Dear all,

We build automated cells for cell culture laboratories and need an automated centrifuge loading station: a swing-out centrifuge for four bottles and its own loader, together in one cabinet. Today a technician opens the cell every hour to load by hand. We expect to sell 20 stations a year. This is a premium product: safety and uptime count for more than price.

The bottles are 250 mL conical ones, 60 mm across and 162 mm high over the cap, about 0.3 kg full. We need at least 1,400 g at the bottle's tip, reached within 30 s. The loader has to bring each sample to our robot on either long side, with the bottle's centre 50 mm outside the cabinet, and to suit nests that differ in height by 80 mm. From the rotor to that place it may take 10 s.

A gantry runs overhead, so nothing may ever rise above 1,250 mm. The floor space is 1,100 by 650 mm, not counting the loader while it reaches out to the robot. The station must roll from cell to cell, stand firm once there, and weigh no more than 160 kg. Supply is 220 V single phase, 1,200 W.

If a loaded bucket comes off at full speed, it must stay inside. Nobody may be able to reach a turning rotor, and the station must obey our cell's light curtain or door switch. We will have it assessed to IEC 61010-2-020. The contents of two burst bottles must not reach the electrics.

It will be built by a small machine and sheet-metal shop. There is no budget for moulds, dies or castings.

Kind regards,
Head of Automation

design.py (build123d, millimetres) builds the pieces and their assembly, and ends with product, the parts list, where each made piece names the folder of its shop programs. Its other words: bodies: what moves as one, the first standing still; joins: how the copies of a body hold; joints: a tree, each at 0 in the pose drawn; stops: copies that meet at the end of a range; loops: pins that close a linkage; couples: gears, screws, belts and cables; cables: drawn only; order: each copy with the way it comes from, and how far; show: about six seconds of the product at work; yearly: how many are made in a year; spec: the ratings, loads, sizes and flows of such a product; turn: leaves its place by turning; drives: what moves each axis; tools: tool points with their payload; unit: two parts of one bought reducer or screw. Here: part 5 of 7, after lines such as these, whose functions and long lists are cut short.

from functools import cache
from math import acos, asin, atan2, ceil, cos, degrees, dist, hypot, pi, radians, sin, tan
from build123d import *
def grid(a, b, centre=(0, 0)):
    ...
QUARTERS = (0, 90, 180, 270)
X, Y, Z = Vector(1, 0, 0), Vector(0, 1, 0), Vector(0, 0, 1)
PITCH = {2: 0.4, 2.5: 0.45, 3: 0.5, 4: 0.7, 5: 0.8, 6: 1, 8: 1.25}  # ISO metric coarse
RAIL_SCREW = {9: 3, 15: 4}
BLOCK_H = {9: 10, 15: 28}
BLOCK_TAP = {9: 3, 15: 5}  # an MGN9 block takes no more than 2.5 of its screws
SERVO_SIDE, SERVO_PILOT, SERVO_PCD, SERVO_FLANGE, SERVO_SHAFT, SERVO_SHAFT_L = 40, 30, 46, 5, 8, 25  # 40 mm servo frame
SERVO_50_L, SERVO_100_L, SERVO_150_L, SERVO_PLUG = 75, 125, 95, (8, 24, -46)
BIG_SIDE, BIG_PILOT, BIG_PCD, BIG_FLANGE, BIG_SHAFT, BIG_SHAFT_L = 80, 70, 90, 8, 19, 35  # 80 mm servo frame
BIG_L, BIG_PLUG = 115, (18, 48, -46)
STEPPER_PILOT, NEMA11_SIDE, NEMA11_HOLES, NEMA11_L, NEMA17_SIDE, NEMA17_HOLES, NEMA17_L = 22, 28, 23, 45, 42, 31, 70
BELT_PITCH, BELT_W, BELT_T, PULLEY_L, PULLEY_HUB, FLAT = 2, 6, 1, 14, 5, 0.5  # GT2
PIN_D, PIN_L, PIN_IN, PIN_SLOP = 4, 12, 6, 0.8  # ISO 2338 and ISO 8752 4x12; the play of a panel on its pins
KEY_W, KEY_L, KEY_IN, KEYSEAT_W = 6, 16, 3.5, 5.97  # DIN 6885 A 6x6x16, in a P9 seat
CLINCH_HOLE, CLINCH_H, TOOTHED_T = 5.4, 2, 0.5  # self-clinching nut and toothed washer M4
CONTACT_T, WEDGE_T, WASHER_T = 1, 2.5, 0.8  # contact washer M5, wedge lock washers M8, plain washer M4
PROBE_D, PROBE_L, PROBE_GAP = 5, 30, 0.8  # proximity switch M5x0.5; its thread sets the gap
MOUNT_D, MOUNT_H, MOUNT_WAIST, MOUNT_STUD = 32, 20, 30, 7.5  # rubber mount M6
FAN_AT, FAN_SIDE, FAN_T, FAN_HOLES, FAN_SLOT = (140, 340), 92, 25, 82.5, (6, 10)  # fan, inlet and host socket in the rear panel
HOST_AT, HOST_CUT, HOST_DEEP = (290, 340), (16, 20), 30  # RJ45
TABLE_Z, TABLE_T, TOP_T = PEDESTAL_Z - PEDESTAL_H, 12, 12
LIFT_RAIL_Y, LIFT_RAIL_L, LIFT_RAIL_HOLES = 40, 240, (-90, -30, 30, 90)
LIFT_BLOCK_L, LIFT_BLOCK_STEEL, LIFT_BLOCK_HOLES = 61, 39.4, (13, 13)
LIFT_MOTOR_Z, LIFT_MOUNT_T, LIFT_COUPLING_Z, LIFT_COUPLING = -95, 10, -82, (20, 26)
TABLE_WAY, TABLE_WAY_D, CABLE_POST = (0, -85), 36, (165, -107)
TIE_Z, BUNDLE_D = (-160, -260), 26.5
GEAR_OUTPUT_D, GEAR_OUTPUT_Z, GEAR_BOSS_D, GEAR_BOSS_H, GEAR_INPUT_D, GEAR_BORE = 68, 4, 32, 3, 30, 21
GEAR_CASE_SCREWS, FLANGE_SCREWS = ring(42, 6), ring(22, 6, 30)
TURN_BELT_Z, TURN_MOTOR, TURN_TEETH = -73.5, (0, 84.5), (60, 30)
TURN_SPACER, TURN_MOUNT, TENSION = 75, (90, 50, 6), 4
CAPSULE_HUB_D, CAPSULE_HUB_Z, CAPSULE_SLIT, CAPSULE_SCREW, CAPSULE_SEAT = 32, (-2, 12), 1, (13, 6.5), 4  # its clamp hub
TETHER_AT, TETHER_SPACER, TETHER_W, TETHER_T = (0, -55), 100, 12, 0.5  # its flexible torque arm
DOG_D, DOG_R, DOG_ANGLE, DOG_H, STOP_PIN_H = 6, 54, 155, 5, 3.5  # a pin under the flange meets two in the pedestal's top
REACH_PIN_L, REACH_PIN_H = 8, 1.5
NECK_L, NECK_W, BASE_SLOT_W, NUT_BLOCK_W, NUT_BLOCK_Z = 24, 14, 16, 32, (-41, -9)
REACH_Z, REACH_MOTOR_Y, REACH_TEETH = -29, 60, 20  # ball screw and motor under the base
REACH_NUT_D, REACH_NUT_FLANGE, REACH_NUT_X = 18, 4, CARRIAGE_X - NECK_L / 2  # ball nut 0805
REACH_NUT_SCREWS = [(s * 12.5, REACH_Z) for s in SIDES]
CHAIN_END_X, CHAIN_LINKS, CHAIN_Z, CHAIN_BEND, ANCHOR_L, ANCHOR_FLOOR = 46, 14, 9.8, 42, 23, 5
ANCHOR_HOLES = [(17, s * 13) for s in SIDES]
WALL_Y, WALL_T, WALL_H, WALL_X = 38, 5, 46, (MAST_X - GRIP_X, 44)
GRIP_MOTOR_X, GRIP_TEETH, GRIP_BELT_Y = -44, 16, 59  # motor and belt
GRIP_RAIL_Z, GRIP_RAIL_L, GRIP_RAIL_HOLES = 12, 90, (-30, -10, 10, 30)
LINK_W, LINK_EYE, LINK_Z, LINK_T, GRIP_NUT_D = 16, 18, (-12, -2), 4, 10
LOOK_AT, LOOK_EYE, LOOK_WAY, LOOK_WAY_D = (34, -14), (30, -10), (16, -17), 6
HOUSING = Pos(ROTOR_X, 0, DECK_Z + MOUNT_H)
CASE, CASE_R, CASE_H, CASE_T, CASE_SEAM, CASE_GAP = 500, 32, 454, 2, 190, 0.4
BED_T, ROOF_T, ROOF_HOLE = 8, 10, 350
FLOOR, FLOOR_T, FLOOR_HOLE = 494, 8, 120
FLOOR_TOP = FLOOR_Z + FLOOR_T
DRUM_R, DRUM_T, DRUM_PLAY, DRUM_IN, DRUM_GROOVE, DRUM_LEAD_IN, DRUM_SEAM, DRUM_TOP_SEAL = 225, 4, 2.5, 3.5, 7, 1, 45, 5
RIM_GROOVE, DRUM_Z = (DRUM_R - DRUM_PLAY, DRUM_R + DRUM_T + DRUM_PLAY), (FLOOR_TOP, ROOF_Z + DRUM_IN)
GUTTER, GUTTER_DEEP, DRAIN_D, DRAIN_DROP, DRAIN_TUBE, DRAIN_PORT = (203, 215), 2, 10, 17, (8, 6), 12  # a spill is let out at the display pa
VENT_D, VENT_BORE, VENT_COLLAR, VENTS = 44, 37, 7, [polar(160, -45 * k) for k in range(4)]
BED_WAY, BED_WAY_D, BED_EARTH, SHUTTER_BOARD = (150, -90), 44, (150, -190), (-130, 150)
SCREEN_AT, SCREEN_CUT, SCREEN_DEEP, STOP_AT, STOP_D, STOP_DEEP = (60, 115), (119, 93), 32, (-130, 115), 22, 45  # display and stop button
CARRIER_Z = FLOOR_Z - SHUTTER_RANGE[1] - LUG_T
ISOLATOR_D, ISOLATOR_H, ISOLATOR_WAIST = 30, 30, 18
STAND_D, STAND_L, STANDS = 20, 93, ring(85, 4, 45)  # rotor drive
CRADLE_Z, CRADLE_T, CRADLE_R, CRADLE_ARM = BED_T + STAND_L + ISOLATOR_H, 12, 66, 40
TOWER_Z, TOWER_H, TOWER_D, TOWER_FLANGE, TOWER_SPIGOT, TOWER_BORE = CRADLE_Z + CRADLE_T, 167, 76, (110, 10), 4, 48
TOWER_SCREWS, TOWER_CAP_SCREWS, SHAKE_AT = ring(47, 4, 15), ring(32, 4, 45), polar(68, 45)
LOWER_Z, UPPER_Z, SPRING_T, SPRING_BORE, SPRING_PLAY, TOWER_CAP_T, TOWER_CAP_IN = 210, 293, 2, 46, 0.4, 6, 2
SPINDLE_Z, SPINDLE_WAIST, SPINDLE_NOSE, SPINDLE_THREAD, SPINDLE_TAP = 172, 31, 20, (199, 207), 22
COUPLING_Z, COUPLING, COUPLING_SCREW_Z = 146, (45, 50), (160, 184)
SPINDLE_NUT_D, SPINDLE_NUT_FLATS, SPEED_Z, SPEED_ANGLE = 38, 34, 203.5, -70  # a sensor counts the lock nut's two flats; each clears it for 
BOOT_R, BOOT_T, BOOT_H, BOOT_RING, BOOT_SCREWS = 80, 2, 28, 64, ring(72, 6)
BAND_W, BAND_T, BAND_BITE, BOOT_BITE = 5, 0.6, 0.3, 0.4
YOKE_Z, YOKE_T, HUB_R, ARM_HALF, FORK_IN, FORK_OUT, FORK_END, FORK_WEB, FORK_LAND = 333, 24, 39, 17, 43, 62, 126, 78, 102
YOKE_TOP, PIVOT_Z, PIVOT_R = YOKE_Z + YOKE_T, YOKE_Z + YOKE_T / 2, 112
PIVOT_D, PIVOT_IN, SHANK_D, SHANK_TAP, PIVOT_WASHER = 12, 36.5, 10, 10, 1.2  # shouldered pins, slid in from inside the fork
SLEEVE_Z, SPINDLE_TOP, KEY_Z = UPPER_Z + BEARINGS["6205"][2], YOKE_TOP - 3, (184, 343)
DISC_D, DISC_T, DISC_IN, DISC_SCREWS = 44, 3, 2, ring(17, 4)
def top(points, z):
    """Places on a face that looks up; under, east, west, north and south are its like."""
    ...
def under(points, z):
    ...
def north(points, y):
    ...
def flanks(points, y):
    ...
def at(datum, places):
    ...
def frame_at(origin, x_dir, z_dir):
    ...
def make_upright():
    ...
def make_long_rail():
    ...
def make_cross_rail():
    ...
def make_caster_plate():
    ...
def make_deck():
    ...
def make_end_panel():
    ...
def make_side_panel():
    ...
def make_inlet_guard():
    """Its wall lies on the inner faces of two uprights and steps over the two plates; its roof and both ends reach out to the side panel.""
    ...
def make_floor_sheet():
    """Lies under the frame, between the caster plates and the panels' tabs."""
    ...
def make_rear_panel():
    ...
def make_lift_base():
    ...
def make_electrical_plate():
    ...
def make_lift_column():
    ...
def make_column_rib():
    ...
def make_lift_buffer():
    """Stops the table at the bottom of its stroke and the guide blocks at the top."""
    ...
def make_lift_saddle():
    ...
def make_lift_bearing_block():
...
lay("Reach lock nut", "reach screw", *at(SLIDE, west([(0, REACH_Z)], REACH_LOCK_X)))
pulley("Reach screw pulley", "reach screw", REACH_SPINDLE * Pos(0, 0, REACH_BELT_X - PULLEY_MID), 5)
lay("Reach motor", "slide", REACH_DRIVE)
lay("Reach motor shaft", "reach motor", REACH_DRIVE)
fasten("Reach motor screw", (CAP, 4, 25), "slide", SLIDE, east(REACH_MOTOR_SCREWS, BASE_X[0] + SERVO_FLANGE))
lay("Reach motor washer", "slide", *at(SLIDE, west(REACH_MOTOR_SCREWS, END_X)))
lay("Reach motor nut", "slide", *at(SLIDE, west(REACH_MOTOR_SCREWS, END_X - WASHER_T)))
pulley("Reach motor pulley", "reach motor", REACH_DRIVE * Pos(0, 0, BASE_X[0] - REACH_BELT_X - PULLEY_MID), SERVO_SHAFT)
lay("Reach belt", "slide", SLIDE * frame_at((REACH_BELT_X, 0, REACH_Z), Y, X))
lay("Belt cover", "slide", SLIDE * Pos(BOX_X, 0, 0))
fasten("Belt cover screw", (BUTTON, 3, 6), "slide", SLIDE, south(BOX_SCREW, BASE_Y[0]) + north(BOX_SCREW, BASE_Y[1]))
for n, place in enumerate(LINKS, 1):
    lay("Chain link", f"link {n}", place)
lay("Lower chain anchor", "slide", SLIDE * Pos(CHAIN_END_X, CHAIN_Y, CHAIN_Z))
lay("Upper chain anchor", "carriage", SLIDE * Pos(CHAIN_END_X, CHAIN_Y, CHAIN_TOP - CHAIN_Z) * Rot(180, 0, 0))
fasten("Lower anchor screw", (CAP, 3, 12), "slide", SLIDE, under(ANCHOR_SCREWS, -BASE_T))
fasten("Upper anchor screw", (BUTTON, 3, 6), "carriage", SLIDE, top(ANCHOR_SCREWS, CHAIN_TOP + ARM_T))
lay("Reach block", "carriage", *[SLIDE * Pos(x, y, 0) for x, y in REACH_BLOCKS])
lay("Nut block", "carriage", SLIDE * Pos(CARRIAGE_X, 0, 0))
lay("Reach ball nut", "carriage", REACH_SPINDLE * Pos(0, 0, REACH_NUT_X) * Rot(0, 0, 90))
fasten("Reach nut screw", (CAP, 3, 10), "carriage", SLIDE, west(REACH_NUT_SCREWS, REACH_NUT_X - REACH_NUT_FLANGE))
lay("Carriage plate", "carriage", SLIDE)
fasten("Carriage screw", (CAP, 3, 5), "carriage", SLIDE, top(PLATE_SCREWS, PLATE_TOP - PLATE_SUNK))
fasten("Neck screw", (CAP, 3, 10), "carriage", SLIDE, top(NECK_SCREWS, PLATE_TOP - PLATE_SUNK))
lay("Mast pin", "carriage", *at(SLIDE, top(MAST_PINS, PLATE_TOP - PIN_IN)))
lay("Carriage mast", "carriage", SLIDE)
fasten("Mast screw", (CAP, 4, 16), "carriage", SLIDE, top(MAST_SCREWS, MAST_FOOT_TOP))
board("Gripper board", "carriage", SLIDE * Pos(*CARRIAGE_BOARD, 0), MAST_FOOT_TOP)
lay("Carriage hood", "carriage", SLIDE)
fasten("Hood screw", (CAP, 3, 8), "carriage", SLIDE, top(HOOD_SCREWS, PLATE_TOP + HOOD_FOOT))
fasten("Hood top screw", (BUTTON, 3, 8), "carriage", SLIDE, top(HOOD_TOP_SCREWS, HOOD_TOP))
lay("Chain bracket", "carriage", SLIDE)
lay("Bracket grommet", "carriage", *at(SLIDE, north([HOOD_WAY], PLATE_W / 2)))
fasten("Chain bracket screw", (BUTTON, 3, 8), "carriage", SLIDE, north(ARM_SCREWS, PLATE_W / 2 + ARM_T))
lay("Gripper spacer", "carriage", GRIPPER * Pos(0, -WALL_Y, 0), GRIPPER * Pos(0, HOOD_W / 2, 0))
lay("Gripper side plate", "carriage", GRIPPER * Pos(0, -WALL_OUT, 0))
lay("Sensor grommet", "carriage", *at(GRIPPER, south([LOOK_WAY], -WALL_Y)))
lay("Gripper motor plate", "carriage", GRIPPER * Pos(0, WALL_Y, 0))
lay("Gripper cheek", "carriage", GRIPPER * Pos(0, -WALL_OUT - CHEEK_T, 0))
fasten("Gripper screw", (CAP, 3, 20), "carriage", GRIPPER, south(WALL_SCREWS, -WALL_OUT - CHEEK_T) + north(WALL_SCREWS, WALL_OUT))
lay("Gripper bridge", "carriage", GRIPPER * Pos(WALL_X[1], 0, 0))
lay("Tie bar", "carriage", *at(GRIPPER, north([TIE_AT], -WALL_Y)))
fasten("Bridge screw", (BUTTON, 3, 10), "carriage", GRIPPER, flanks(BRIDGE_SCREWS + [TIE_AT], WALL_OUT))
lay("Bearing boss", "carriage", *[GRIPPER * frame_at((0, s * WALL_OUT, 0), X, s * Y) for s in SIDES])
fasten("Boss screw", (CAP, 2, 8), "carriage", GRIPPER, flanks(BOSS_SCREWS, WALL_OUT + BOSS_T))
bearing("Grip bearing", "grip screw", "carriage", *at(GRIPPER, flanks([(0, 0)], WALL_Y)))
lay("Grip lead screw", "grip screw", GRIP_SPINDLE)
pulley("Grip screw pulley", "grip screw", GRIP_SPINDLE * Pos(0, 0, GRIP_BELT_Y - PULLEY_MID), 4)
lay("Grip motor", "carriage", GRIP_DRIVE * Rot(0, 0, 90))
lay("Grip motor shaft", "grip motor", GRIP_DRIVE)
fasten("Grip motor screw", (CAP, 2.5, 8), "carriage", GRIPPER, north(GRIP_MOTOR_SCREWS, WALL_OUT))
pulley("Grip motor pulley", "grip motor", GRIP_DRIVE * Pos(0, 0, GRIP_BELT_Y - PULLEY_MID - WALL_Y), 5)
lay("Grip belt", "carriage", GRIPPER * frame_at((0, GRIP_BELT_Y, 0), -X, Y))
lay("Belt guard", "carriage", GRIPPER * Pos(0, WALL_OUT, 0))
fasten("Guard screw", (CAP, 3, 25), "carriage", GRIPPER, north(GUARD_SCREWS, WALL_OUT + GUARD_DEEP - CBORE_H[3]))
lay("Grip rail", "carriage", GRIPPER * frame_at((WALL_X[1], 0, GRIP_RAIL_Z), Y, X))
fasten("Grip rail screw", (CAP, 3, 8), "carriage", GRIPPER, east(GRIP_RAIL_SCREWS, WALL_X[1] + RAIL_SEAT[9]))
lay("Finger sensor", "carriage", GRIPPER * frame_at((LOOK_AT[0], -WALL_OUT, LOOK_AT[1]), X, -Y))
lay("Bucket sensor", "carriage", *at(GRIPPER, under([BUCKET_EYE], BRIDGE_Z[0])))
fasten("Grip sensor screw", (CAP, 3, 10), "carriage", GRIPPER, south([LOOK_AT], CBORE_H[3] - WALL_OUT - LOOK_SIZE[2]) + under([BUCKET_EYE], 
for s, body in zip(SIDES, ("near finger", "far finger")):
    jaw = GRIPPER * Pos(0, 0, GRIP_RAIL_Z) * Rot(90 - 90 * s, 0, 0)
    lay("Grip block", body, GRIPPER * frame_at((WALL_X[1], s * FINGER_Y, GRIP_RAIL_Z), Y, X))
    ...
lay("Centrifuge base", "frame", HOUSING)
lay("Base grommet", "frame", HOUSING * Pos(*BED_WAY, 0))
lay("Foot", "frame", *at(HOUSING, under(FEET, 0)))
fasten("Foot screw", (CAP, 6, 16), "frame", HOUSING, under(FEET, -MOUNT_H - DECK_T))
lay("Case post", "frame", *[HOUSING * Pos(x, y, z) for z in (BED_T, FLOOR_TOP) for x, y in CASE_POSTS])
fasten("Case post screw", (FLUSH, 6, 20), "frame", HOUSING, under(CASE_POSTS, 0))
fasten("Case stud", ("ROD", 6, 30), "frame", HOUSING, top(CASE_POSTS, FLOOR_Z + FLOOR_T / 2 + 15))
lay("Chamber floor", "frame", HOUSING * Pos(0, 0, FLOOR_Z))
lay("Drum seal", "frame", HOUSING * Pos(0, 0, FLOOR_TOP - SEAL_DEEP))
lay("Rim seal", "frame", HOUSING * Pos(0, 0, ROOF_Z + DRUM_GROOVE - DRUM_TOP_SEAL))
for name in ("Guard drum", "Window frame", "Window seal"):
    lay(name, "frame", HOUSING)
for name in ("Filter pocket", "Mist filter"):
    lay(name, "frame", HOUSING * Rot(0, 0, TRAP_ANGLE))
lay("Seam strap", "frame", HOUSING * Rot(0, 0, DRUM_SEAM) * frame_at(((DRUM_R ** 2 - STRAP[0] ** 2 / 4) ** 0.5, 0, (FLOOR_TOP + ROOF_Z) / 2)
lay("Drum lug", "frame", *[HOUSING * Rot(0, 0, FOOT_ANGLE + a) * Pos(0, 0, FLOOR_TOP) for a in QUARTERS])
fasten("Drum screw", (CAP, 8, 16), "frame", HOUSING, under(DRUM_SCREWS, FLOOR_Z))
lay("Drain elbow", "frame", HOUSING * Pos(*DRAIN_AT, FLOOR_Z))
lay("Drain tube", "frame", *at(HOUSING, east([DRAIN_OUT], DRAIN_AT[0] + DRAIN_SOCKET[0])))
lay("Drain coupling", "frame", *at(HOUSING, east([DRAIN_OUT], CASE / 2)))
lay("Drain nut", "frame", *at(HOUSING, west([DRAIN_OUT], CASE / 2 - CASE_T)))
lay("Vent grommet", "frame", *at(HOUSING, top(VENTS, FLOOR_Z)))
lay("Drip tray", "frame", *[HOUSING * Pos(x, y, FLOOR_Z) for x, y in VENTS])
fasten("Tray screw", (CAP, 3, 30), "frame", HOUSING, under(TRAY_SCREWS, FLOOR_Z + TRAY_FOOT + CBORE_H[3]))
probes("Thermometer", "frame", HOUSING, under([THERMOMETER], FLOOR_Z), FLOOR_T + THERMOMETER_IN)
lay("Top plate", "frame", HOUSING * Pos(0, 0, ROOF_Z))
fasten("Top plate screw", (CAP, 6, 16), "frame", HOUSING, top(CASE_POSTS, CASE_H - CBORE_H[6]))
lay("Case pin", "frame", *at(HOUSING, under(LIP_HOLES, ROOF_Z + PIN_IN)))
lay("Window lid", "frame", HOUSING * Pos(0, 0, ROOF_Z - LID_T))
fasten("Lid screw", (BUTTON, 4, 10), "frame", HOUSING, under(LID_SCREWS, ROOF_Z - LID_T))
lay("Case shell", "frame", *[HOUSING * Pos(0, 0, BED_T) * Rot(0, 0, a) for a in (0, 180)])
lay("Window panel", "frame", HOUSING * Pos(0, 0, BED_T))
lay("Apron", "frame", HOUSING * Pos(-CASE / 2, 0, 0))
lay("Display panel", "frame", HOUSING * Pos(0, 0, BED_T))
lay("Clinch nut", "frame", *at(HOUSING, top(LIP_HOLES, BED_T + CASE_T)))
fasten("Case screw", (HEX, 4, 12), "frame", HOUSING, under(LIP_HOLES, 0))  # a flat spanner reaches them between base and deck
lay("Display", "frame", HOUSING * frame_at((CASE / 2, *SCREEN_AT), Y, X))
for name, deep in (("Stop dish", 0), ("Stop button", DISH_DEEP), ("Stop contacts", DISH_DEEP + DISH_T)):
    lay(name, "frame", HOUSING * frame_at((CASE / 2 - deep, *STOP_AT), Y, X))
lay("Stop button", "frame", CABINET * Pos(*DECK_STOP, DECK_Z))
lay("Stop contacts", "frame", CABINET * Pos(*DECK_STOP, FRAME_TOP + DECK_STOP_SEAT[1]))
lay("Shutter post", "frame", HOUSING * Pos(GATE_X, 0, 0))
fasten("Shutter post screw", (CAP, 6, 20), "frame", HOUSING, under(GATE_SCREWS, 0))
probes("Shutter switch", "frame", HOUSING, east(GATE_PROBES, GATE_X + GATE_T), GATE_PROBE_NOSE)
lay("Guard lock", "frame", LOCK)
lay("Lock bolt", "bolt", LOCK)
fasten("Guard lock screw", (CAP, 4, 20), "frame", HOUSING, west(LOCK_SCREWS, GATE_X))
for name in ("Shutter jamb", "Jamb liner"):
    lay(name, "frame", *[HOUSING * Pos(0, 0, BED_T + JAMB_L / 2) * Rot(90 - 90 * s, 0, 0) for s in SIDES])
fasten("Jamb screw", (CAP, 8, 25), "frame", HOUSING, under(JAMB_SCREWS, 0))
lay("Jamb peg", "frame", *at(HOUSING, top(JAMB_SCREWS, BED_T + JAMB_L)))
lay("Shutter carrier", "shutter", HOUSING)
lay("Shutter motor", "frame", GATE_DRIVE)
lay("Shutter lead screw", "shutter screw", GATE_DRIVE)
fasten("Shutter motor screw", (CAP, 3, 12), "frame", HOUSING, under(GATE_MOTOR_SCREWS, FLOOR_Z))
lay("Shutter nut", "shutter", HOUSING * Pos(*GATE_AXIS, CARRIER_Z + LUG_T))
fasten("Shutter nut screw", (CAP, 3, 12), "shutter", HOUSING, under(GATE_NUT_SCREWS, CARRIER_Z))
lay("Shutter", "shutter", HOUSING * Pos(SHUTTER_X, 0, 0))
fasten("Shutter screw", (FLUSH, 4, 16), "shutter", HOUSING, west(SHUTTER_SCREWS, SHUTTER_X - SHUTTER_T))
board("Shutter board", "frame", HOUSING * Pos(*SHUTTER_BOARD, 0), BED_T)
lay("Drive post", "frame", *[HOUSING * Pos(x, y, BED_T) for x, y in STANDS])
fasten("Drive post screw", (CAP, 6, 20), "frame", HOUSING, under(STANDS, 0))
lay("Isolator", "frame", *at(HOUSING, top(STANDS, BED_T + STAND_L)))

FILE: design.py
lay("Drive cradle", "frame", HOUSING * Pos(0, 0, CRADLE_Z))
fasten("Cradle screw", (CAP, 6, 20), "frame", HOUSING, top(STANDS, TOWER_Z))
lay("Imbalance sensor", "frame", HOUSING * Pos(*SHAKE_AT, TOWER_Z))
lay("Rotor motor", "frame", HOUSING * Pos(0, 0, CRADLE_Z) * Rot(0, 0, -90))
lay("Rotor motor shaft", "rotor", HOUSING * Pos(0, 0, CRADLE_Z))
fasten("Rotor motor screw", (CAP, 6, 16), "frame", HOUSING, under(BIG_SCREWS, CRADLE_Z - BIG_FLANGE))
lay("Spindle housing", "frame", HOUSING * Pos(0, 0, TOWER_Z))
fasten("Spindle housing screw", (CAP, 6, 20), "frame", HOUSING, top(TOWER_SCREWS, TOWER_Z + TOWER_FLANGE[1]))
SPEED_NOSE = (TOWER_D - SPINDLE_NUT_D) / 2 - PROBE_GAP
probes("Speed sensor", "frame", HOUSING * Pos(0, 0, TOWER_Z), [SPEED_FACE], SPEED_NOSE)
lay("Preload spring", "frame", HOUSING * Pos(0, 0, LOWER_Z - SPRING_T))
bearing("Spindle bearing", "rotor", "frame", *[HOUSING * Pos(0, 0, z) for z in (LOWER_Z, UPPER_Z)])
lay("Bearing spacer", "frame", HOUSING * Pos(0, 0, UPPER_Z - RACE_L - SPRING_PLAY))
lay("Spindle cap", "frame", HOUSING * Pos(0, 0, TOWER_Z + TOWER_H))
fasten("Spindle cap screw", (CAP, 4, 16), "frame", HOUSING, top(TOWER_CAP_SCREWS, TOWER_Z + TOWER_H + TOWER_CAP_T))
lay("Spindle", "rotor", HOUSING * Pos(0, 0, SPINDLE_Z))
lay("Spindle lock nut", "rotor", *at(HOUSING, under([(0, 0)], LOWER_Z)))
lay("Spindle key", "rotor", *[HOUSING * frame_at((d / 2 - KEY_IN, 0, z), Z, X) for z, d in zip(KEY_Z, (BIG_SHAFT, SPINDLE_NOSE))])
lay("Rotor coupling", "rotor", HOUSING * Pos(0, 0, COUPLING_Z))
fasten("Rotor coupling screw", (GRUB, 6, 12), "rotor", HOUSING, north([(0, z) for z in COUPLING_SCREW_Z], BIG_SHAFT / 2 + 12))
lay("Boot", "frame", HOUSING * Pos(0, 0, FLOOR_TOP))
lay("Boot clamp", "frame", HOUSING * Pos(0, 0, FLOOR_TOP + BOOT_H - BAND_W - 0.5))
lay("Boot ring", "frame", HOUSING * Pos(0, 0, FLOOR_TOP + BOOT_T))
fasten("Boot screw", (BUTTON, 4, 10), "frame", HOUSING, top(BOOT_SCREWS, FLOOR_TOP + 2 * BOOT_T))
lay("Spindle sleeve", "rotor", HOUSING * Pos(0, 0, SLEEVE_Z))
lay("Yoke", "rotor", HOUSING * Pos(0, 0, YOKE_Z))
lay("Hub disc", "rotor", HOUSING * Pos(0, 0, YOKE_TOP))
fasten("Hub disc screw", (FLUSH, 3, 10), "rotor", HOUSING, top(DISC_SCREWS, YOKE_TOP + DISC_T))
lay("Rotor lock washer", "rotor", HOUSING * Pos(0, 0, YOKE_TOP + DISC_T))
fasten("Rotor screw", (CAP, 8, 25), "rotor", HOUSING, top([(0, 0)], YOKE_TOP + DISC_T + WEDGE_T))
PIVOTS = [HOUSING * Rot(0, 0, a) * Pos(PIVOT_R, 0, PIVOT_Z) for a in QUARTERS]
for n, pivot in enumerate(PIVOTS, 1):
    lay("Pivot pin", "rotor", *at(pivot, flanks([(0, 0)], PIVOT_IN)))
    lay("Pivot washer", "rotor", *at(pivot, flanks([(0, 0)], FORK_OUT)))
    fasten("Pivot screw", (BUTTON, 5, 10), "rotor", pivot, flanks([(0, 0)], FORK_OUT + PIVOT_WASHER))
    for name in ("Bucket", "Bottle adapter", "Bottle", "Bottle cap"):
        lay(name, f"bucket {n}", pivot)

def copies(name, piece):
    return [place * piece for _, place in COPIES[name]]


def screws(name):
    return copies(name, make_screw(*SCREWS[name]))


if __name__ == "__main__":
    assembly = Compound(children=[
        *copies("Upright", make_upright()),  # Upright
        *copies("Long rail", make_long_rail()),  # Long rail
        *copies("Cross rail", make_cross_rail()),  # Cross rail
        *screws("Frame screw"),  # Frame screw
        *copies("Slot nut", make_slot_nut()),  # Slot nut
        *copies("Caster plate", make_caster_plate()),  # Caster plate
        *copies("Caster top", make_caster_top()),  # Caster top
        *copies("Caster body", make_caster_body()),  # Caster body
        *copies("Caster foot", make_caster_foot()),  # Caster foot
        *copies("Caster wheel", make_caster_wheel()),  # Caster wheel
        *screws("Caster screw"),  # Caster screw
        *copies("Caster plate washer", make_ring(10, 5.1, CONTACT_T)),  # Caster plate washer
        *screws("Caster plate screw"),  # Caster plate screw
        *copies("Floor sheet", make_floor_sheet()),  # Floor sheet
        *copies("Floor sheet washer", make_ring(10, 5.1, CONTACT_T)),  # Floor sheet washer
        *screws("Floor sheet screw"),  # Floor sheet screw
        *copies("Inlet guard", make_inlet_guard()),  # Inlet guard
        *copies("Inlet guard washer", make_ring(10, 5.1, CONTACT_T)),  # Inlet guard washer
        *screws("Inlet guard screw"),  # Inlet guard screw
        *copies("Deck", make_deck()),  # Deck
        *screws("Deck screw"),  # Deck screw
        *copies("Deck grommet", make_cable_entry()),  # Deck grommet
        *copies("Panel pin", make_spring_pin()),  # Panel pin
        *copies("Side panel", make_side_panel()),  # Side panel
        *copies("Rear panel", make_rear_panel()),  # Rear panel
        *copies("End panel", make_end_panel()),  # End panel
        *copies("Panel washer", make_ring(10, 5.1, CONTACT_T)),  # Panel washer
        *screws("Panel screw"),  # Panel screw
        *copies("Handle", make_handle()),  # Handle
        *copies("Fan", make_fan()),  # Fan
        *screws("Fan screw"),  # Fan screw
        *copies("Mains inlet", make_panel_unit()),  # Mains inlet
        *copies("Host socket", make_panel_unit(HOST_CUT, HOST_DEEP)),  # Host socket
        *copies("Cell guard socket", make_panel_unit(HOST_CUT, HOST_DEEP)),  # Cell guard socket
        *copies("Earth nut", make_clinch_nut()),  # Earth nut
        *copies("Electrical plate", make_electrical_plate()),  # Electrical plate
        *screws("Electrical plate screw"),  # Electrical plate screw
        *copies("Loader drive", make_servo_drive()),  # Loader drive
        *copies("Rotor drive", make_servo_drive(70)),  # Rotor drive
        *copies("Brake resistor", make_brake_resistor()),  # Brake resistor
        *screws("Drive screw"),  # Drive screw
        *copies("DIN rail", make_din_rail()),  # DIN rail
        *screws("DIN rail screw"),  # DIN rail screw
        *copies("Wiring duct", make_wiring_duct()),  # Wiring duct
        *screws("Duct screw"),  # Duct screw
        *copies("Controller", make_din_module("Controller")),  # Controller
        *copies("Safety relay", make_din_module("Safety relay")),  # Safety relay
        *copies("Power supply", make_din_module("Power supply")),  # Power supply
        *copies("Terminal block", make_din_module("Terminal block")),  # Terminal block
        *copies("Contactor", make_din_module("Contactor")),  # Contactor
        *copies("Breaker", make_din_module("Breaker")),  # Breaker
        *copies("Earth lock washer", make_ring(8, 4.3, TOOTHED_T)),  # Earth lock washer
        *copies("Earth terminal", make_ring_terminal()),  # Earth terminal
        *screws("Earth screw"),  # Earth screw
        *screws("Panel earth screw"),  # Panel earth screw
        *copies("Lift base", make_lift_base()),  # Lift base
        *screws("Lift base screw"),  # Lift base screw
        *copies("Lift column", make_lift_column()),  # Lift column
        *screws("Column screw"),  # Column screw
        *copies("Cable post", make_pedestal_post()),  # Cable post
        *copies("Cable tie", make_cable_tie()),  # Cable tie
        *copies("Column rib", make_column_rib()),  # Column rib
        *screws("Rib foot screw"),  # Rib foot screw
        *screws("Rib screw"),  # Rib screw
        *copies("Lift rail", make_rail(15, LIFT_RAIL_L, LIFT_RAIL_HOLES)),  # Lift rail
        *screws("Lift rail screw"),  # Lift rail screw
        *copies("Lift block", make_guide_block(15, LIFT_BLOCK_L, LIFT_BLOCK_HOLES)),  # Lift block
        *copies("Lift saddle", make_lift_saddle()),  # Lift saddle
        *copies("Column pin", make_dowel()),  # Column pin
        *copies("Saddle pin", make_dowel()),  # Saddle pin
        *screws("Saddle screw"),  # Saddle screw
        *copies("Lift buffer", make_lift_buffer()),  # Lift buffer
        *screws("Buffer screw"),  # Buffer screw
        *copies("Lift switch", make_probe()),  # Lift switch
        *copies("Lift switch nut", make_thin_nut()),  # Lift switch nut
        *copies("Lift bearing block", make_lift_bearing_block()),  # Lift bearing block
        *copies("Lift motor mount", make_lift_motor_mount()),  # Lift motor mount
        *screws("Bracket screw"),  # Bracket screw
        *copies("Lift bearing inner", make_inner_ring("608")),  # Lift bearing inner
        *copies("Lift bearing outer", make_outer_ring("608")),  # Lift bearing outer
        *copies("Lift bearing cap", make_lift_bearing_cap()),  # Lift bearing cap
        *screws("Lift cap screw"),  # Lift cap screw
        *copies("Lift ball screw", make_feed_screw()),  # Lift ball screw
        *copies("Lift lock nut", make_lock_nut()),  # Lift lock nut
        *copies("Lift coupling", make_lift_coupling()),  # Lift coupling
        *screws("Lift coupling screw"),  # Lift coupling screw
        *copies("Lift motor", make_servo(SERVO_100_L)),  # Lift motor
        *copies("Lift motor shaft", make_motor_shaft()),  # Lift motor shaft
        *screws("Lift motor screw"),  # Lift motor screw
        *copies("Lift ball nut", make_ball_nut()),  # Lift ball nut
        *screws("Lift nut screw"),  # Lift nut screw
        *copies("Lift table", make_lift_table()),  # Lift table
        *screws("Table screw"),  # Table screw
        *copies("Screw sleeve", make_screw_sleeve()),  # Screw sleeve
        *screws("Sleeve screw"),  # Sleeve screw
        *copies("Table grommet", make_grommet(TABLE_WAY_D, TABLE_T, BUNDLE_D + 1, 3)),  # Table grommet
        *copies("Pedestal post", make_pedestal_post()),  # Pedestal post
        *screws("Pedestal post screw"),  # Pedestal post screw
        *copies("Pedestal top", make_pedestal_top()),  # Pedestal top
        *screws("Pedestal top screw"),  # Pedestal top screw
        *copies("Pedestal shell", make_pedestal_shell()),  # Pedestal shell
        *copies("Shell cleat", make_shell_cleat()),  # Shell cleat
        *copies("Cleat washer", make_ring(9, 4.3, WASHER_T)),  # Cleat washer
        *screws("Cleat screw"),  # Cleat screw
        *screws("Shell screw"),  # Shell screw
        *copies("Turn gear case", make_gear_case()),  # Turn gear case
        *copies("Turn gear output", make_gear_output()),  # Turn gear output
        *copies("Turn gear input", make_gear_input()),  # Turn gear input
        *screws("Turn gear screw"),  # Turn gear screw
        *copies("Turn gear pulley", make_pulley(TURN_TEETH[0], GEAR_INPUT_D)),  # Turn gear pulley
        *screws("Turn gear pulley screw"),  # Turn gear pulley screw
        *copies("Turn motor spacer", make_hex_spacer(4, TURN_SPACER)),  # Turn motor spacer
        *copies("Turn motor mount", make_turn_motor_mount()),  # Turn motor mount
        *screws("Turn mount screw"),  # Turn mount screw
        *copies("Turn motor", make_servo(SERVO_150_L)),  # Turn motor
        *copies("Turn motor shaft", make_motor_shaft()),  # Turn motor shaft
        *screws("Turn motor screw"),  # Turn motor screw
        *copies("Turn motor pulley", make_pulley(TURN_TEETH[1], SERVO_SHAFT)),  # Turn motor pulley
        *screws("Turn motor pulley screw"),  # Turn motor pulley screw
        *copies("Turn belt", make_belt()),  # Turn belt

        *copies("Turn sensor", make_block_sensor()),  # Turn sensor
        *screws("Turn sensor screw"),  # Turn sensor screw
        *copies("Cable tube", make_cable_tube()),  # Cable tube
        *copies("Slip ring rotor", make_slip_ring_rotor()),  # Slip ring rotor
        *screws("Slip ring clamp screw"),  # Slip ring clamp screw
        *copies("Slip ring stator", make_slip_ring_stator()),  # Slip ring stator
        *copies("Slip ring spacer", make_hex_spacer(4, TETHER_SPACER)),  # Slip ring spacer
        *screws("Torque arm screw"),  # Torque arm screw
        *copies("Home vane", make_home_vane()),  # Home vane
        *copies("Turn flange", make_turn_flange()),  # Turn flange
        *copies("Turn stop pin", make_dowel(DOG_D)),  # Turn stop pin
        *copies("Turn dog", make_dowel(DOG_D)),  # Turn dog
        *copies("Lead clip", make_lead_clip()),  # Lead clip
        *screws("Lead clip screw"),  # Lead clip screw
        *screws("Flange screw"),  # Flange screw
        *copies("Spine pin", make_dowel()),  # Spine pin
        *copies("Spine", make_spine()),  # Spine
        *screws("Spine screw"),  # Spine screw
        *copies("Reach switch", make_probe()),  # Reach switch
        *copies("Reach switch nut", make_thin_nut()),  # Reach switch nut
        *copies("Withdrawn switch", make_block_sensor(LOOK_SIZE)),  # Withdrawn switch
        *screws("Withdrawn switch screw"),  # Withdrawn switch screw
        *copies("Slide base", make_slide_base()),  # Slide base
        *screws("Slide base screw"),  # Slide base screw
        *copies("Reach rail", make_rail()),  # Reach rail
        *copies("Reach rail pin", make_dowel(PIN_D, REACH_PIN_L)),  # Reach rail pin
        *screws("Reach rail screw"),  # Reach rail screw
        *copies("Chain guide", make_chain_guide()),  # Chain guide
        *screws("Chain guide screw"),  # Chain guide screw
        *copies("Screw support", make_screw_support()),  # Screw support
        *screws("Support screw"),  # Support screw
        *copies("End plate", make_end_plate()),  # End plate
        *screws("End plate screw"),  # End plate screw
        *copies("Reach bearing inner", make_inner_ring("686")),  # Reach bearing inner
        *copies("Reach bearing outer", make_outer_ring("686")),  # Reach bearing outer
        *copies("Bearing retainer", make_bearing_retainer()),  # Bearing retainer
        *screws("Retainer screw"),  # Retainer screw
        *copies("Reach ball screw", make_feed_screw(REACH_SCREW_STEPS)),  # Reach ball screw
        *copies("Reach lock nut", make_lock_nut(6, 8, 2.5, 11, 5.5)),  # Reach lock nut
        *copies("Reach screw pulley", make_pulley(REACH_TEETH, 5)),  # Reach screw pulley
        *screws("Reach screw pulley screw"),  # Reach screw pulley screw
        *copies("Reach motor", make_servo()),  # Reach motor
        *copies("Reach motor shaft", make_motor_shaft()),  # Reach motor shaft
        *screws("Reach motor screw"),  # Reach motor screw
        *copies("Reach motor washer", make_ring(9, 4.3, WASHER_T)),  # Reach motor washer
        *copies("Reach motor nut", make_stiff_nut()),  # Reach motor nut
        *copies("Reach motor pulley", make_pulley(REACH_TEETH, SERVO_SHAFT)),  # Reach motor pulley
        *screws("Reach motor pulley screw"),  # Reach motor pulley screw
        *copies("Reach belt", make_belt((REACH_TEETH, REACH_TEETH), REACH_MOTOR_Y)),  # Reach belt
        *copies("Belt cover", make_belt_cover()),  # Belt cover
        *screws("Belt cover screw"),  # Belt cover screw
        *copies("Chain link", make_chain_link()),  # Chain link
        *copies("Lower chain anchor", make_chain_anchor()),  # Lower chain anchor
        *copies("Upper chain anchor", make_chain_anchor(False)),  # Upper chain anchor
        *screws("Lower anchor screw"),  # Lower anchor screw
        *screws("Upper anchor screw"),  # Upper anchor screw
        *copies("Reach block", make_guide_block()),  # Reach block
        *copies("Nut block", make_nut_block()),  # Nut block
        *copies("Reach ball nut", make_ball_nut(8, REACH_NUT_D, NECK_L, REACH_NUT_FLANGE, [(y, 0) for y, _ in REACH_NUT_SCREWS], 3)),  # Reach ball nut
        *screws("Reach nut screw"),  # Reach nut screw
        *copies("Carriage plate", make_carriage_plate()),  # Carriage plate
        *screws("Carriage screw"),  # Carriage screw
        *screws("Neck screw"),  # Neck screw
        *copies("Mast pin", make_dowel()),  # Mast pin
        *copies("Carriage mast", make_carriage_mast()),  # Carriage mast
        *screws("Mast screw"),  # Mast screw
        *copies("Gripper board spacer", make_hex_spacer()),  # Gripper board spacer
        *copies("Stepper board", make_stepper_board()),  # Stepper board
        *screws("Gripper board screw"),  # Gripper board screw
        *copies("Carriage hood", make_carriage_hood()),  # Carriage hood
        *screws("Hood screw"),  # Hood screw
        *screws("Hood top screw"),  # Hood top screw
        *copies("Chain bracket", make_chain_bracket()),  # Chain bracket
        *copies("Bracket grommet", make_grommet()),  # Bracket grommet
        *screws("Chain bracket screw"),  # Chain bracket screw
        *copies("Gripper spacer", make_gripper_spacer()),  # Gripper spacer
        *copies("Gripper side plate", make_gripper_side_plate()),  # Gripper side plate
        *copies("Sensor grommet", make_grommet(LOOK_WAY_D, WALL_T, 3.5, 1)),  # Sensor grommet
        *copies("Gripper motor plate", make_gripper_motor_plate()),  # Gripper motor plate
        *copies("Gripper cheek", make_gripper_cheek()),  # Gripper cheek
        *screws("Gripper screw"),  # Gripper screw
        *copies("Gripper bridge", make_gripper_bridge()),  # Gripper bridge
        *copies("Tie bar", make_tie_bar()),  # Tie bar
        *screws("Bridge screw"),  # Bridge screw
        *copies("Bearing boss", make_bearing_boss()),  # Bearing boss
        *screws("Boss screw"),  # Boss screw
        *copies("Grip bearing inner", make_inner_ring("684")),  # Grip bearing inner
        *copies("Grip bearing outer", make_outer_ring("684")),  # Grip bearing outer
        *copies("Grip lead screw", make_feed_screw(GRIP_SCREW_STEPS, -1)),  # Grip lead screw
        *copies("Grip screw pulley", make_pulley(GRIP_TEETH, 4)),  # Grip screw pulley
        *screws("Grip screw pulley screw"),  # Grip screw pulley screw
        *copies("Grip motor", make_stepper()),  # Grip motor
        *copies("Grip motor shaft", make_motor_shaft(5, 24)),  # Grip motor shaft
        *screws("Grip motor screw"),  # Grip motor screw
        *copies("Grip motor pulley", make_pulley(GRIP_TEETH, 5)),  # Grip motor pulley
        *screws("Grip motor pulley screw"),  # Grip motor pulley screw
        *copies("Grip belt", make_belt((GRIP_TEETH, GRIP_TEETH), -GRIP_MOTOR_X)),  # Grip belt
        *copies("Belt guard", make_belt_guard()),  # Belt guard
        *screws("Guard screw"),  # Guard screw
        *copies("Grip rail", make_rail(9, GRIP_RAIL_L, GRIP_RAIL_HOLES)),  # Grip rail
        *screws("Grip rail screw"),  # Grip rail screw
        *copies("Finger sensor", make_block_sensor(LOOK_SIZE)),  # Finger sensor
        *copies("Bucket sensor", make_block_sensor(LOOK_SIZE)),  # Bucket sensor
        *screws("Grip sensor screw"),  # Grip sensor screw
        *copies("Grip block", make_guide_block()),  # Grip block
        *copies("Grip nut", make_ring(GRIP_NUT_D - 0.04, 6.06, LINK_W)),  # Grip nut
        *copies("Nut link", make_nut_link()),  # Nut link
        *copies("Finger", make_finger()),  # Finger
        *screws("Finger screw"),  # Finger screw
        *copies("Finger pad", make_finger_pad()),  # Finger pad
        *screws("Pad screw"),  # Pad screw
        *copies("Centrifuge base", make_centrifuge_base()),  # Centrifuge base
        *copies("Base grommet", make_grommet(BED_WAY_D, BED_T, VENT_BORE, 3, VENT_COLLAR)),  # Base grommet
        *copies("Foot", make_rubber_mount()),  # Foot
        *screws("Foot screw"),  # Foot screw
        *copies("Case post", make_case_post()),  # Case post
        *screws("Case post screw"),  # Case post screw
        *screws("Case stud"),  # Case stud
        *copies("Chamber floor", make_chamber_floor()),  # Chamber floor
        *copies("Drum seal", make_sponge_ring()),  # Drum seal
        *copies("Rim seal", make_sponge_ring(RIM_GROOVE, DRUM_TOP_SEAL)),  # Rim seal
        *copies("Guard drum", make_guard_drum()),  # Guard drum
        *copies("Window frame", make_window_frame()),  # Window frame
        *copies("Window seal", make_window_seal()),  # Window seal
        *copies("Filter pocket", make_filter_pocket()),  # Filter pocket
        *copies("Mist filter", make_mist_filter()),  # Mist filter
        *copies("Seam strap", make_seam_strap()),  # Seam strap
        *copies("Drum lug", make_drum_lug()),  # Drum lug
        *screws("Drum screw"),  # Drum screw
        *copies("Drain elbow", make_drain_elbow()),  # Drain elbow
        *copies("Drain tube", make_ring(*DRAIN_TUBE, DRAIN_L)),  # Drain tube
        *copies("Drain coupling", make_drain_coupling()),  # Drain coupling
        *copies("Drain nut", make_thin_nut(DRAIN_PORT, 18, 6)),  # Drain nut
        *copies("Vent grommet", make_grommet(VENT_D, FLOOR_T, VENT_BORE, 3, VENT_COLLAR)),  # Vent grommet
        *copies("Drip tray", make_drip_tray()),  # Drip tray
        *screws("Tray screw"),  # Tray screw
        *copies("Thermometer", make_probe()),  # Thermometer
        *copies("Thermometer nut", make_thin_nut()),  # Thermometer nut
        *copies("Top plate", make_top_plate()),  # Top plate
        *screws("Top plate screw"),  # Top plate screw
        *copies("Case pin", make_spring_pin()),  # Case pin
        *copies("Window lid", make_window_lid()),  # Window lid
        *screws("Lid screw"),  # Lid screw
        *copies("Case shell", make_case_shell()),  # Case shell
        *copies("Window panel", make_window_panel()),  # Window panel
        *copies("Apron", make_apron()),  # Apron
        *copies("Display panel", make_display_panel()),  # Display panel
        *copies("Clinch nut", make_clinch_nut()),  # Clinch nut
        *screws("Case screw"),  # Case screw
        *copies("Display", make_panel_unit(SCREEN_CUT, SCREEN_DEEP, CASE_T, 4.5, 1)),  # Display
        *copies("Stop dish", make_stop_dish()),  # Stop dish
        *copies("Stop button", make_stop_button()),  # Stop button
        *copies("Stop contacts", make_stop_contacts()),  # Stop contacts
        *copies("Shutter post", make_shutter_post()),  # Shutter post
        *screws("Shutter post screw"),  # Shutter post screw
        *copies("Guard lock", make_guard_lock()),  # Guard lock
        *copies("Lock bolt", make_lock_bolt()),  # Lock bolt
        *screws("Guard lock screw"),  # Guard lock screw
        *copies("Shutter switch", make_probe()),  # Shutter switch
        *copies("Shutter switch nut", make_thin_nut()),  # Shutter switch nut
        *copies("Shutter jamb", make_shutter_jamb()),  # Shutter jamb
        *copies("Jamb liner", make_jamb_liner()),  # Jamb liner
        *screws("Jamb screw"),  # Jamb screw
        *copies("Jamb peg", make_jamb_peg()),  # Jamb peg
        *copies("Shutter carrier", make_shutter_carrier()),  # Shutter carrier
        *copies("Shutter motor", make_stepper(NEMA17_SIDE, NEMA17_L, NEMA17_HOLES, 3, 8)),  # Shutter motor
        *copies("Shutter lead screw", make_motor_shaft(8, FLOOR_TOP - CARRIER_Z + 2)),  # Shutter lead screw
        *screws("Shutter motor screw"),  # Shutter motor screw
        *copies("Shutter nut", make_shutter_nut()),  # Shutter nut
        *screws("Shutter nut screw"),  # Shutter nut screw
        *copies("Shutter", make_shutter()),  # Shutter
        *screws("Shutter screw"),  # Shutter screw
        *copies("Shutter board spacer", make_hex_spacer()),  # Shutter board spacer
        *screws("Shutter board screw"),  # Shutter board screw
        *copies("Drive post", make_drive_post()),  # Drive post
        *screws("Drive post screw"),  # Drive post screw
        *copies("Isolator", make_rubber_mount(ISOLATOR_D, ISOLATOR_H, ISOLATOR_WAIST)),  # Isolator
        *copies("Drive cradle", make_drive_cradle()),  # Drive cradle
        *screws("Cradle screw"),  # Cradle screw
        *copies("Imbalance sensor", make_shake_sensor()),  # Imbalance sensor
        *copies("Rotor motor", make_servo(BIG_L, BIG_SIDE, BIG_PILOT, BIG_PCD, BIG_FLANGE, BIG_SHAFT, 6, BIG_PLUG, (-1, 0, 1))),  # Rotor motor
        *copies("Rotor motor shaft", make_motor_shaft(BIG_SHAFT, BIG_SHAFT_L, True)),  # Rotor motor shaft
        *screws("Rotor motor screw"),  # Rotor motor screw
        *copies("Spindle housing", make_spindle_housing()),  # Spindle housing
        *copies("Speed sensor", make_probe()),  # Speed sensor
        *copies("Speed sensor nut", make_thin_nut()),  # Speed sensor nut
        *screws("Spindle housing screw"),  # Spindle housing screw
        *copies("Preload spring", make_ring(SPINDLE_BORE - 0.4, SPRING_BORE, SPRING_T)),  # Preload spring
        *copies("Spindle bearing inner", make_inner_ring("6205")),  # Spindle bearing inner
        *copies("Spindle bearing outer", make_outer_ring("6205")),  # Spindle bearing outer
        *copies("Bearing spacer", make_bearing_spacer()),  # Bearing spacer
        *copies("Spindle cap", make_spindle_cap()),  # Spindle cap
        *screws("Spindle cap screw"),  # Spindle cap screw
        *copies("Spindle", make_spindle()),  # Spindle
        *copies("Spindle lock nut", make_lock_nut(SPINDLE_SEAT, 32, 3, SPINDLE_NUT_D, 10, SPINDLE_NUT_FLATS)),  # Spindle lock nut
        *copies("Spindle key", make_key()),  # Spindle key
        *copies("Rotor coupling", make_rotor_coupling()),  # Rotor coupling
        *screws("Rotor coupling screw"),  # Rotor coupling screw
        *copies("Boot", make_boot()),  # Boot
        *copies("Boot clamp", make_boot_clamp()),  # Boot clamp
        *copies("Boot ring", make_boot_ring()),  # Boot ring
        *screws("Boot screw"),  # Boot screw
        *copies("Spindle sleeve", make_spindle_sleeve()),  # Spindle sleeve
        *copies("Yoke", make_yoke()),  # Yoke
        *copies("Hub disc", make_hub_disc()),  # Hub disc
        *screws("Hub disc screw"),  # Hub disc screw
        *copies("Rotor lock washer", make_ring()),  # Rotor lock washer
        *screws("Rotor screw"),  # Rotor screw
        *screws("Pivot screw"),  # Pivot screw
        *copies("Pivot pin", make_pivot_pin()),  # Pivot pin
        *copies("Pivot washer", make_ring(15, 5.3, PIVOT_WASHER)),  # Pivot washer
        *copies("Bucket", make_bucket()),  # Bucket
        *copies("Bottle adapter", make_bottle_adapter()),  # Bottle adapter
        *copies("Bottle", make_bottle()),  # Bottle
        *copies("Bottle cap", make_bottle_cap()),  # Bottle cap
    ])


# ---------------------------------------------------------------- product
BRIGHT, BLACK, BLUE = "#b4b4b6 anodised aluminium", "#1c1c1e anodised aluminium", "#4f93ad anodised aluminium"
SAND, GREY = "#bcaf90 paint", "#98979d paint"
CASTER, BOTTLE = "levelling castor, plate 73, wheel 50, 84 high, 250 kg", "conical centrifuge bottle 250 mL with screw cap, full"
LIFT_MOTOR = "AC servo motor 100 W, 0.32 N m, 3000 rpm, with absolute encoder and 24 V brake"
SMALL_MOTOR = "AC servo motor 50 W, 0.16 N m, 3000 rpm, with absolute encoder"
TURN_SERVO = "AC servo motor 150 W, 0.48 N m, 3000 rpm, 40 mm frame, with absolute encoder"
GUARD_LOCK = "solenoid guard lock, spring locked, 24 V 8 W to open, tapered bolt 6 x 9, two positively opened contacts"
ROTOR_MOTOR = "AC servo motor 750 W, 2.4 N m, 5000 rpm, with absolute encoder and SIL 2 sin/cos encoder of 1024 periods"
GRIP_MOTOR = "stepper motor NEMA 11, 0.1 N m, 0.67 A"
SHUTTER_MOTOR = "stepper motor NEMA 17, 0.4 N m, 1 A, with 24 V power-off brake 0.3 N m, lead screw Tr8x8 and nut"
LIFT_SCREW, REACH_SCREW = "ball screw 12 x 5 with flanged nut", "ball screw 8 x 5 with flanged nut"
GRIP_SCREW = "lead screw Tr6x1, right- and left-hand, with two bronze nuts"
TURN_GEAR = "strain wave reducer size 20, 50:1, hollow shaft, with crossed roller bearing"
SLIP_RING = "servo slip ring capsule 40 x 70, 4 ways 250 V 5 A and 20 screened ways 24 V 2 A, with clamp hub for a 19 tube and torque arm"


def made(material, finish, **more):
    return {"material": material, "finish": finish, **more}


def unit(name, finish, grams, **more):
    return {"bought": name, "finish": finish, "grams": grams, **more}


def tapped(points, m, z0, z1, pitch=None):
    return [{"male": False, "d": m, "pitch": pitch or PITCH[m], "from": [x, y, z0], "to": [x, y, z1]} for x, y in points]


def male(m, z0, z1, pitch=None):
    return [{**thread, "male": True} for thread in tapped([(0, 0)], m, z0, z1, pitch)]


def cross_taps(m, way, heights, outside, bore):
    return [{"male": False, "d": m, "pitch": PITCH[m], "from": way * outside + Z * z, "to": way * bore + Z * z} for z in heights]


def guide_block(name, size, holes, grams):
    return unit(f"linear ball guide block {name}", "steel", grams, threads=tapped(grid(*holes), RAIL_SCREW[size], BLOCK_H[size], BLOCK_H[size] - BLOCK_TAP[size]))


def timing_pulley(teeth, bore, grams):
    return unit(f"timing pulley GT2, {teeth} teeth, bore {bore}", "aluminium", grams, threads=cross_taps(3, X, [PULLEY_HUB / 2], pulley_r(teeth) + 1.9, bore / 2))


def hex_spacer(m, length, grams):
    return unit(f"hexagon spacer M{m} x {length}, male and female", "steel", grams, threads=male(m, 0, -STUD_L) + tapped([(0, 0)], m, length, length - STUD_TAP))


def chain_anchor(kind):
    return unit(f"energy chain end bracket with {kind} and M3 inserts", "#38383c plastic", 8, threads=tapped(ANCHOR_HOLES, 3, -CHAIN_Z, ANCHOR_FLOOR - CHAIN_Z))


def rubber_mount(name, h, grams):
    return unit(f"{name}, M6 stud and M6 bush", "#2a3a52 plastic", grams, threads=male(6, 0, -MOUNT_STUD) + tapped([(0, 0)], 6, h, h - MOUNT_TAP))


CONTACT_WASHER = unit("toothed contact lock washer for M5", "zinc steel", 0.4)
SLEEVE_GROMMET = unit("sleeve grommet for a 44 hole, collar 7", "black rubber", 12, material="rubber EPDM")
MADE = {
    "Upright": made("aluminium 6063-T6", "aluminium"),
    "Long rail": made("aluminium 6063-T6", "aluminium"),
    "Cross rail": made("aluminium 6063-T6", "aluminium"),
    "Caster plate": made("mild steel S235", "zinc steel"),
    "Deck": made("aluminium 6061-T6", "#bdb6a2 paint"),
    "Side panel": made("aluminium 5052-H32", "#5e5e69 paint"),
    "Rear panel": made("aluminium 5052-H32", "#5e5e69 paint"),
    "End panel": made("aluminium 5052-H32", "#a4a6ab paint"),
    "Electrical plate": made("aluminium 5052-H32", "aluminium"),
    "Lift base": made("aluminium 6061-T6", BRIGHT),
    "Lift column": made("aluminium 6061-T6", BRIGHT),
    "Cable post": made("aluminium 6061-T6", BRIGHT, folder="pedestal_post"),
    "Column rib": made("aluminium 6061-T6", BRIGHT),
    "Lift saddle": made("aluminium 6061-T6", BRIGHT),
    "Lift buffer": made("aluminium 6061-T6", BRIGHT),
    "Lift bearing block": made("aluminium 6061-T6", BRIGHT),
    "Lift motor mount": made("aluminium 6061-T6", BRIGHT),
    "Lift bearing cap": made("aluminium 6061-T6", BRIGHT),
    "Lift table": made("aluminium 6061-T6", BRIGHT),
    "Pedestal post": made("aluminium 6061-T6", BRIGHT),
    "Pedestal top": made("aluminium 6061-T6", SAND),
    "Pedestal shell": made("steel DC01", SAND),
    "Turn motor mount": made("aluminium 6061-T6", BRIGHT),
    "Cable tube": made("aluminium 6061-T6", BRIGHT),
    "Home vane": made("steel DC01", SAND),
    "Turn flange": made("aluminium 6061-T6", SAND),
    "Spine": made("aluminium 6061-T6", BRIGHT),
    "Slide base": made("aluminium 6061-T6", BRIGHT),
    "Chain guide": made("aluminium 6061-T6", BRIGHT),
    "Screw support": made("aluminium 6061-T6", BRIGHT),
    "End plate": made("aluminium 6061-T6", BRIGHT),
    "Bearing retainer": made("aluminium 6061-T6", BRIGHT),
    "Belt cover": made("aluminium 5052-H32", BRIGHT),
    "Nut block": made("aluminium 6061-T6", BRIGHT),
    "Carriage plate": made("aluminium 6061-T6", BRIGHT),
    "Carriage mast": made("aluminium 6061-T6", BLACK),
    "Stepper board": made("FR4", "green plastic"),
    "Carriage hood": made("PA12", "black plastic"),
    "Chain bracket": made("aluminium 5052-H32", BRIGHT),
    "Gripper spacer": made("aluminium 6061-T6", BRIGHT),
    "Gripper side plate": made("aluminium 6061-T6", BRIGHT),
    "Gripper motor plate": made("aluminium 6061-T6", BRIGHT),
    "Gripper cheek": made("aluminium 6061-T6", BLACK),
    "Gripper bridge": made("aluminium 6061-T6", BLACK),
    "Tie bar": made("aluminium 6061-T6", BLACK),
    "Bearing boss": made("aluminium 6061-T6", BLACK),
    "Belt guard": made("PA12", "#38383c plastic"),
    "Nut link": made("aluminium 6061-T6", BLACK),
    "Finger": made("aluminium 6061-T6", BRIGHT),
    "Finger pad": made("acetal (POM)", "white plastic"),
    "Centrifuge base": made("mild steel S235", GREY),
    "Case post": made("mild steel S235", "zinc steel"),
    "Chamber floor": made("aluminium 6061-T6", BRIGHT),
    "Guard drum": made("stainless steel 304", "stainless steel"),
    "Seam strap": made("stainless steel 304", "stainless steel"),
    "Top plate": made("aluminium 6061-T6", GREY),
    "Window lid": made("PC", "clear"),
    "Case shell": made("steel DC01", GREY),
    "Window panel": made("steel DC01", GREY),
    "Display panel": made("steel DC01", GREY),
    "Shutter post": made("aluminium 6061-T6", BRIGHT),
    "Shutter carrier": made("aluminium 6061-T6", BRIGHT),
    "Shutter": made("structural steel S355", GREY),
    "Drive post": made("mild steel S235", "zinc steel"),
    "Drive cradle": made("aluminium 6061-T6", BRIGHT),
    "Spindle housing": made("aluminium 6061-T6", BRIGHT),
    "Bearing spacer": made("aluminium 6061-T6", BRIGHT),
    "Spindle cap": made("aluminium 6061-T6", BRIGHT),
    "Spindle": made("alloy steel 42CrMo4", "blackened steel"),
    "Boot ring": made("stainless steel 304", "stainless steel"),
    "Spindle sleeve": made("stainless steel 304", "stainless steel"),
    "Yoke": made("aluminium 7075-T6", BLUE),
    "Hub disc": made("aluminium 7075-T6", BLUE),
    "Bucket": made("aluminium 7075-T6", "#b9b09c anodised aluminium"),
    "Bottle adapter": made("acetal (POM)", "white plastic"),
    "Pivot pin": made("stainless steel 420", "steel"),
    "Drum lug": made("stainless steel 304", "stainless steel"),
    "Shutter jamb": made("aluminium 6061-T6", BRIGHT),
    "Apron": made("steel DC01", GREY),
    "Window frame": made("stainless steel 304", "stainless steel"),
    "Filter pocket": made("stainless steel 304", "stainless steel"),
    "Drip tray": made("acetal (POM)", "white plastic"),
    "Inlet guard": made("aluminium 5052-H32", "aluminium"),
    "Floor sheet": made("aluminium 5052-H32", "aluminium"),
    "Shell cleat": made("aluminium 6061-T6", BRIGHT),
    "Screw sleeve": made("PA12", "black plastic"),
}
BOUGHT = {
    "Slot nut": unit("T-slot nut M5 for slot 6, serrated for earthing, with spring ball that keeps its place", "steel", 3, threads=tapped([(0, 0)], 5, *SLOT_NUT_Z[::-1])),
    "Caster top": unit(CASTER, "#1616c8 paint", 260),
    "Caster body": unit(CASTER, "#1616c8 paint", 420),
    "Caster foot": unit(CASTER, "black plastic", 120),
    "Caster wheel": unit(CASTER, "#d816d8 plastic", 55),
    "Caster plate washer": CONTACT_WASHER,
    "Floor sheet washer": CONTACT_WASHER,
    "Inlet guard washer": CONTACT_WASHER,
    "Deck grommet": unit("split cable entry grommet for a 44 hole, 11 leads, IP65", "black rubber", 35, material="rubber EPDM"),
    "Panel pin": unit("slotted spring pin ISO 8752 4x12", "blackened steel", 0.8),
    "Panel washer": CONTACT_WASHER,
    "Handle": unit("snap-in recessed handle 134 x 46, ABS", "black plastic", 45, material="ABS"),
    "Fan": unit("fan 92 x 25, 24 V 2 W", "black plastic", 95, threads=tapped(grid(FAN_HOLES / 2, FAN_HOLES / 2), 4, 0, -10)),
    "Mains inlet": unit("snap-in mains inlet IEC C14 250 V 10 A with switch, fuse and filter", "black plastic", 120, material="PA6 V0"),
    "Host socket": unit("snap-in RJ45 coupler", "black plastic", 12, material="PC"),
    "Cell guard socket": unit("snap-in socket, 8 poles, 24 V 2 A, keyed", "black plastic", 12, material="PC"),
    "Earth nut": {"bought": "CLINCH M4"},
    "Loader drive": unit("servo drive 200 W, 220 V, 5.9 A peak, with brake output, torque limit input and safe torque off", "dark grey plastic", 800),
    "Rotor drive": unit("servo drive 750 W, 220 V, 17 A peak, with brake chopper, dynamic brake and safe torque off", "dark grey plastic", 1500),
    "Brake resistor": unit("brake resistor 50 ohm 150 W, aluminium clad, with thermal cut-out", "aluminium", 280),
    "DIN rail": unit("top-hat rail 35 x 7.5 x 370", "zinc steel", 130),
    "Wiring duct": unit("slotted wiring duct 60 x 60 x 370", "grey plastic", 150, material="PVC"),
    "Controller": unit("motion controller 24 V 8 W, EtherCAT, RS-485, 16 inputs", "dark grey plastic", 350),
    "Safety relay": unit("configurable safety relay 24 V, PL d, four two-channel inputs, sin/cos speed and standstill monitor, 10 ms, six outputs", "yellow plastic", 350),
    "Power supply": unit("power supply 220 V to 24 V 5 A", "aluminium", 600),
    "Terminal block": unit("distribution terminals 20 A, L, N and earth", "grey plastic", 120),
    "Contactor": unit("contactor 9 A, coil 24 V", "dark grey plastic", 350),
    "Breaker": unit("circuit breaker 2 pole C10", "white plastic", 240),
    "Earth lock washer": unit("toothed lock washer DIN 6797 A 4.3", "zinc steel", 0.1),
    "Earth terminal": unit("earth ring terminal M4, 2.5 mm2", "brass", 2),
    "Cable tie": unit("cable tie 4.8 x 160", "black plastic", 1, material="PA66", flexible=True),
    "Lift rail": unit("linear ball guide rail HGR15 x 240", "steel", 350),
    "Lift block": guide_block("HGH15CA", 15, LIFT_BLOCK_HOLES, 180),
    "Column pin": {"bought": "ISO2338 4x12"},
    "Saddle pin": {"bought": "ISO2338 4x12"},
    "Lift switch": unit("inductive proximity sensor M5, 24 V 10 mA, range 1.5 on all metals", "steel", 4, threads=male(PROBE_D, 0, PROBE_L, 0.5)),
    "Lift switch nut": {"bought": "ISO4035 M5x0.5"},
    "Lift bearing inner": {"bought": "BEARING 608"},
    "Lift bearing outer": {"bought": "BEARING 608"},
    "Lift ball screw": unit(LIFT_SCREW, "steel", 165, threads=male(8, LIFT_NUT_Z - 10, LIFT_NUT_Z + 2, 1)),
    "Lift lock nut": unit("bearing lock nut M8x1", "blackened steel", 7, threads=tapped([(0, 0)], 8, 0, 10, 1)),
    "Lift coupling": unit("flexible shaft coupling 20 x 26, bores 8 and 6", "aluminium", 18, threads=cross_taps(4, X, LIFT_COUPLING_SCREW_Z, LIFT_COUPLING[0] / 2, SERVO_SHAFT / 2)),
    "Lift motor": unit(LIFT_MOTOR, "black paint", 700),
    "Lift motor shaft": unit(LIFT_MOTOR, "steel", 20),
    "Lift ball nut": unit(LIFT_SCREW, "steel", 120),
    "Table grommet": unit("split strain relief grommet for a 36 hole", "black rubber", 10, material="rubber"),
    "Cleat washer": {"bought": "ISO7089 M4"},
    "Turn gear case": unit(TURN_GEAR, "steel", 720),
    "Turn gear output": unit(TURN_GEAR, "steel", 480, threads=tapped(FLANGE_SCREWS, 4, GEAR_OUTPUT_Z, GEAR_OUTPUT_Z - GEAR_TAP)),
    "Turn gear input": unit(TURN_GEAR, "steel", 180),
    "Turn gear pulley": timing_pulley(TURN_TEETH[0], GEAR_INPUT_D, 20),
    "Turn motor spacer": hex_spacer(4, TURN_SPACER, 24),
    "Turn motor": unit(TURN_SERVO, "black paint", 530),
    "Turn motor shaft": unit(TURN_SERVO, "steel", 20),
    "Turn motor pulley": timing_pulley(TURN_TEETH[1], SERVO_SHAFT, 11),
    "Turn belt": unit("timing belt GT2 260 x 6", "black rubber", 3, material="rubber"),
    "Turn sensor": unit("reflective photo sensor, 24 V 15 mA, range 30", "black plastic", 5),
    "Slip ring rotor": unit(SLIP_RING, "aluminium", 50, threads=[{"male": False, "d": 3, "pitch": PITCH[3], **{end: (CAPSULE_SCREW[0], y, CAPSULE_SCREW[1]) for end, y in (("from", -CAPSULE_SLIT / 2), ("to", -9))}}]),
    "Slip ring stator": unit(SLIP_RING, "aluminium", 170),
    "Slip ring spacer": hex_spacer(4, TETHER_SPACER, 32),
    "Spine pin": {"bought": "ISO2338 4x12"},
    "Mast pin": {"bought": "ISO2338 4x12"},
    "Turn stop pin": {"bought": "ISO2338 6x12"},
    "Turn dog": {"bought": "ISO2338 6x12"},
    "Lead clip": unit("P-clip 14 x 10", "black plastic", 1.5, material="PA66"),
    "Reach rail pin": {"bought": "ISO2338 4x8"},
    "Reach switch": unit("inductive proximity sensor M5, 24 V 10 mA, range 1.5 on all metals", "steel", 4, threads=male(PROBE_D, 0, PROBE_L, 0.5)),
    "Reach switch nut": {"bought": "ISO4035 M5x0.5"},
    "Withdrawn switch": unit("inductive proximity sensor, flat, 24 V 10 mA, range 2 on all metals", "black plastic", 4),
    "Reach rail": unit("linear ball guide rail MGN9 x 260", "steel", 99),
    "Reach bearing inner": {"bought": "BEARING 686"},
    "Reach bearing outer": {"bought": "BEARING 686"},
    "Reach ball screw": unit(REACH_SCREW, "steel", 105, threads=male(6, REACH_LOCK_X - 6, REACH_LOCK_X + 2, 0.75)),
    "Reach lock nut": unit("bearing lock nut M6x0.75", "blackened steel", 2, threads=tapped([(0, 0)], 6, 0, 5.5, 0.75)),
    "Reach screw pulley": timing_pulley(REACH_TEETH, 5, 6),
    "Reach motor": unit(SMALL_MOTOR, "black paint", 320),
    "Reach motor shaft": unit(SMALL_MOTOR, "steel", 20),
    "Reach motor washer": {"bought": "ISO7089 M4"},
    "Reach motor nut": {"bought": "ISO10511 M4"},
    "Reach motor pulley": timing_pulley(REACH_TEETH, SERVO_SHAFT, 5),
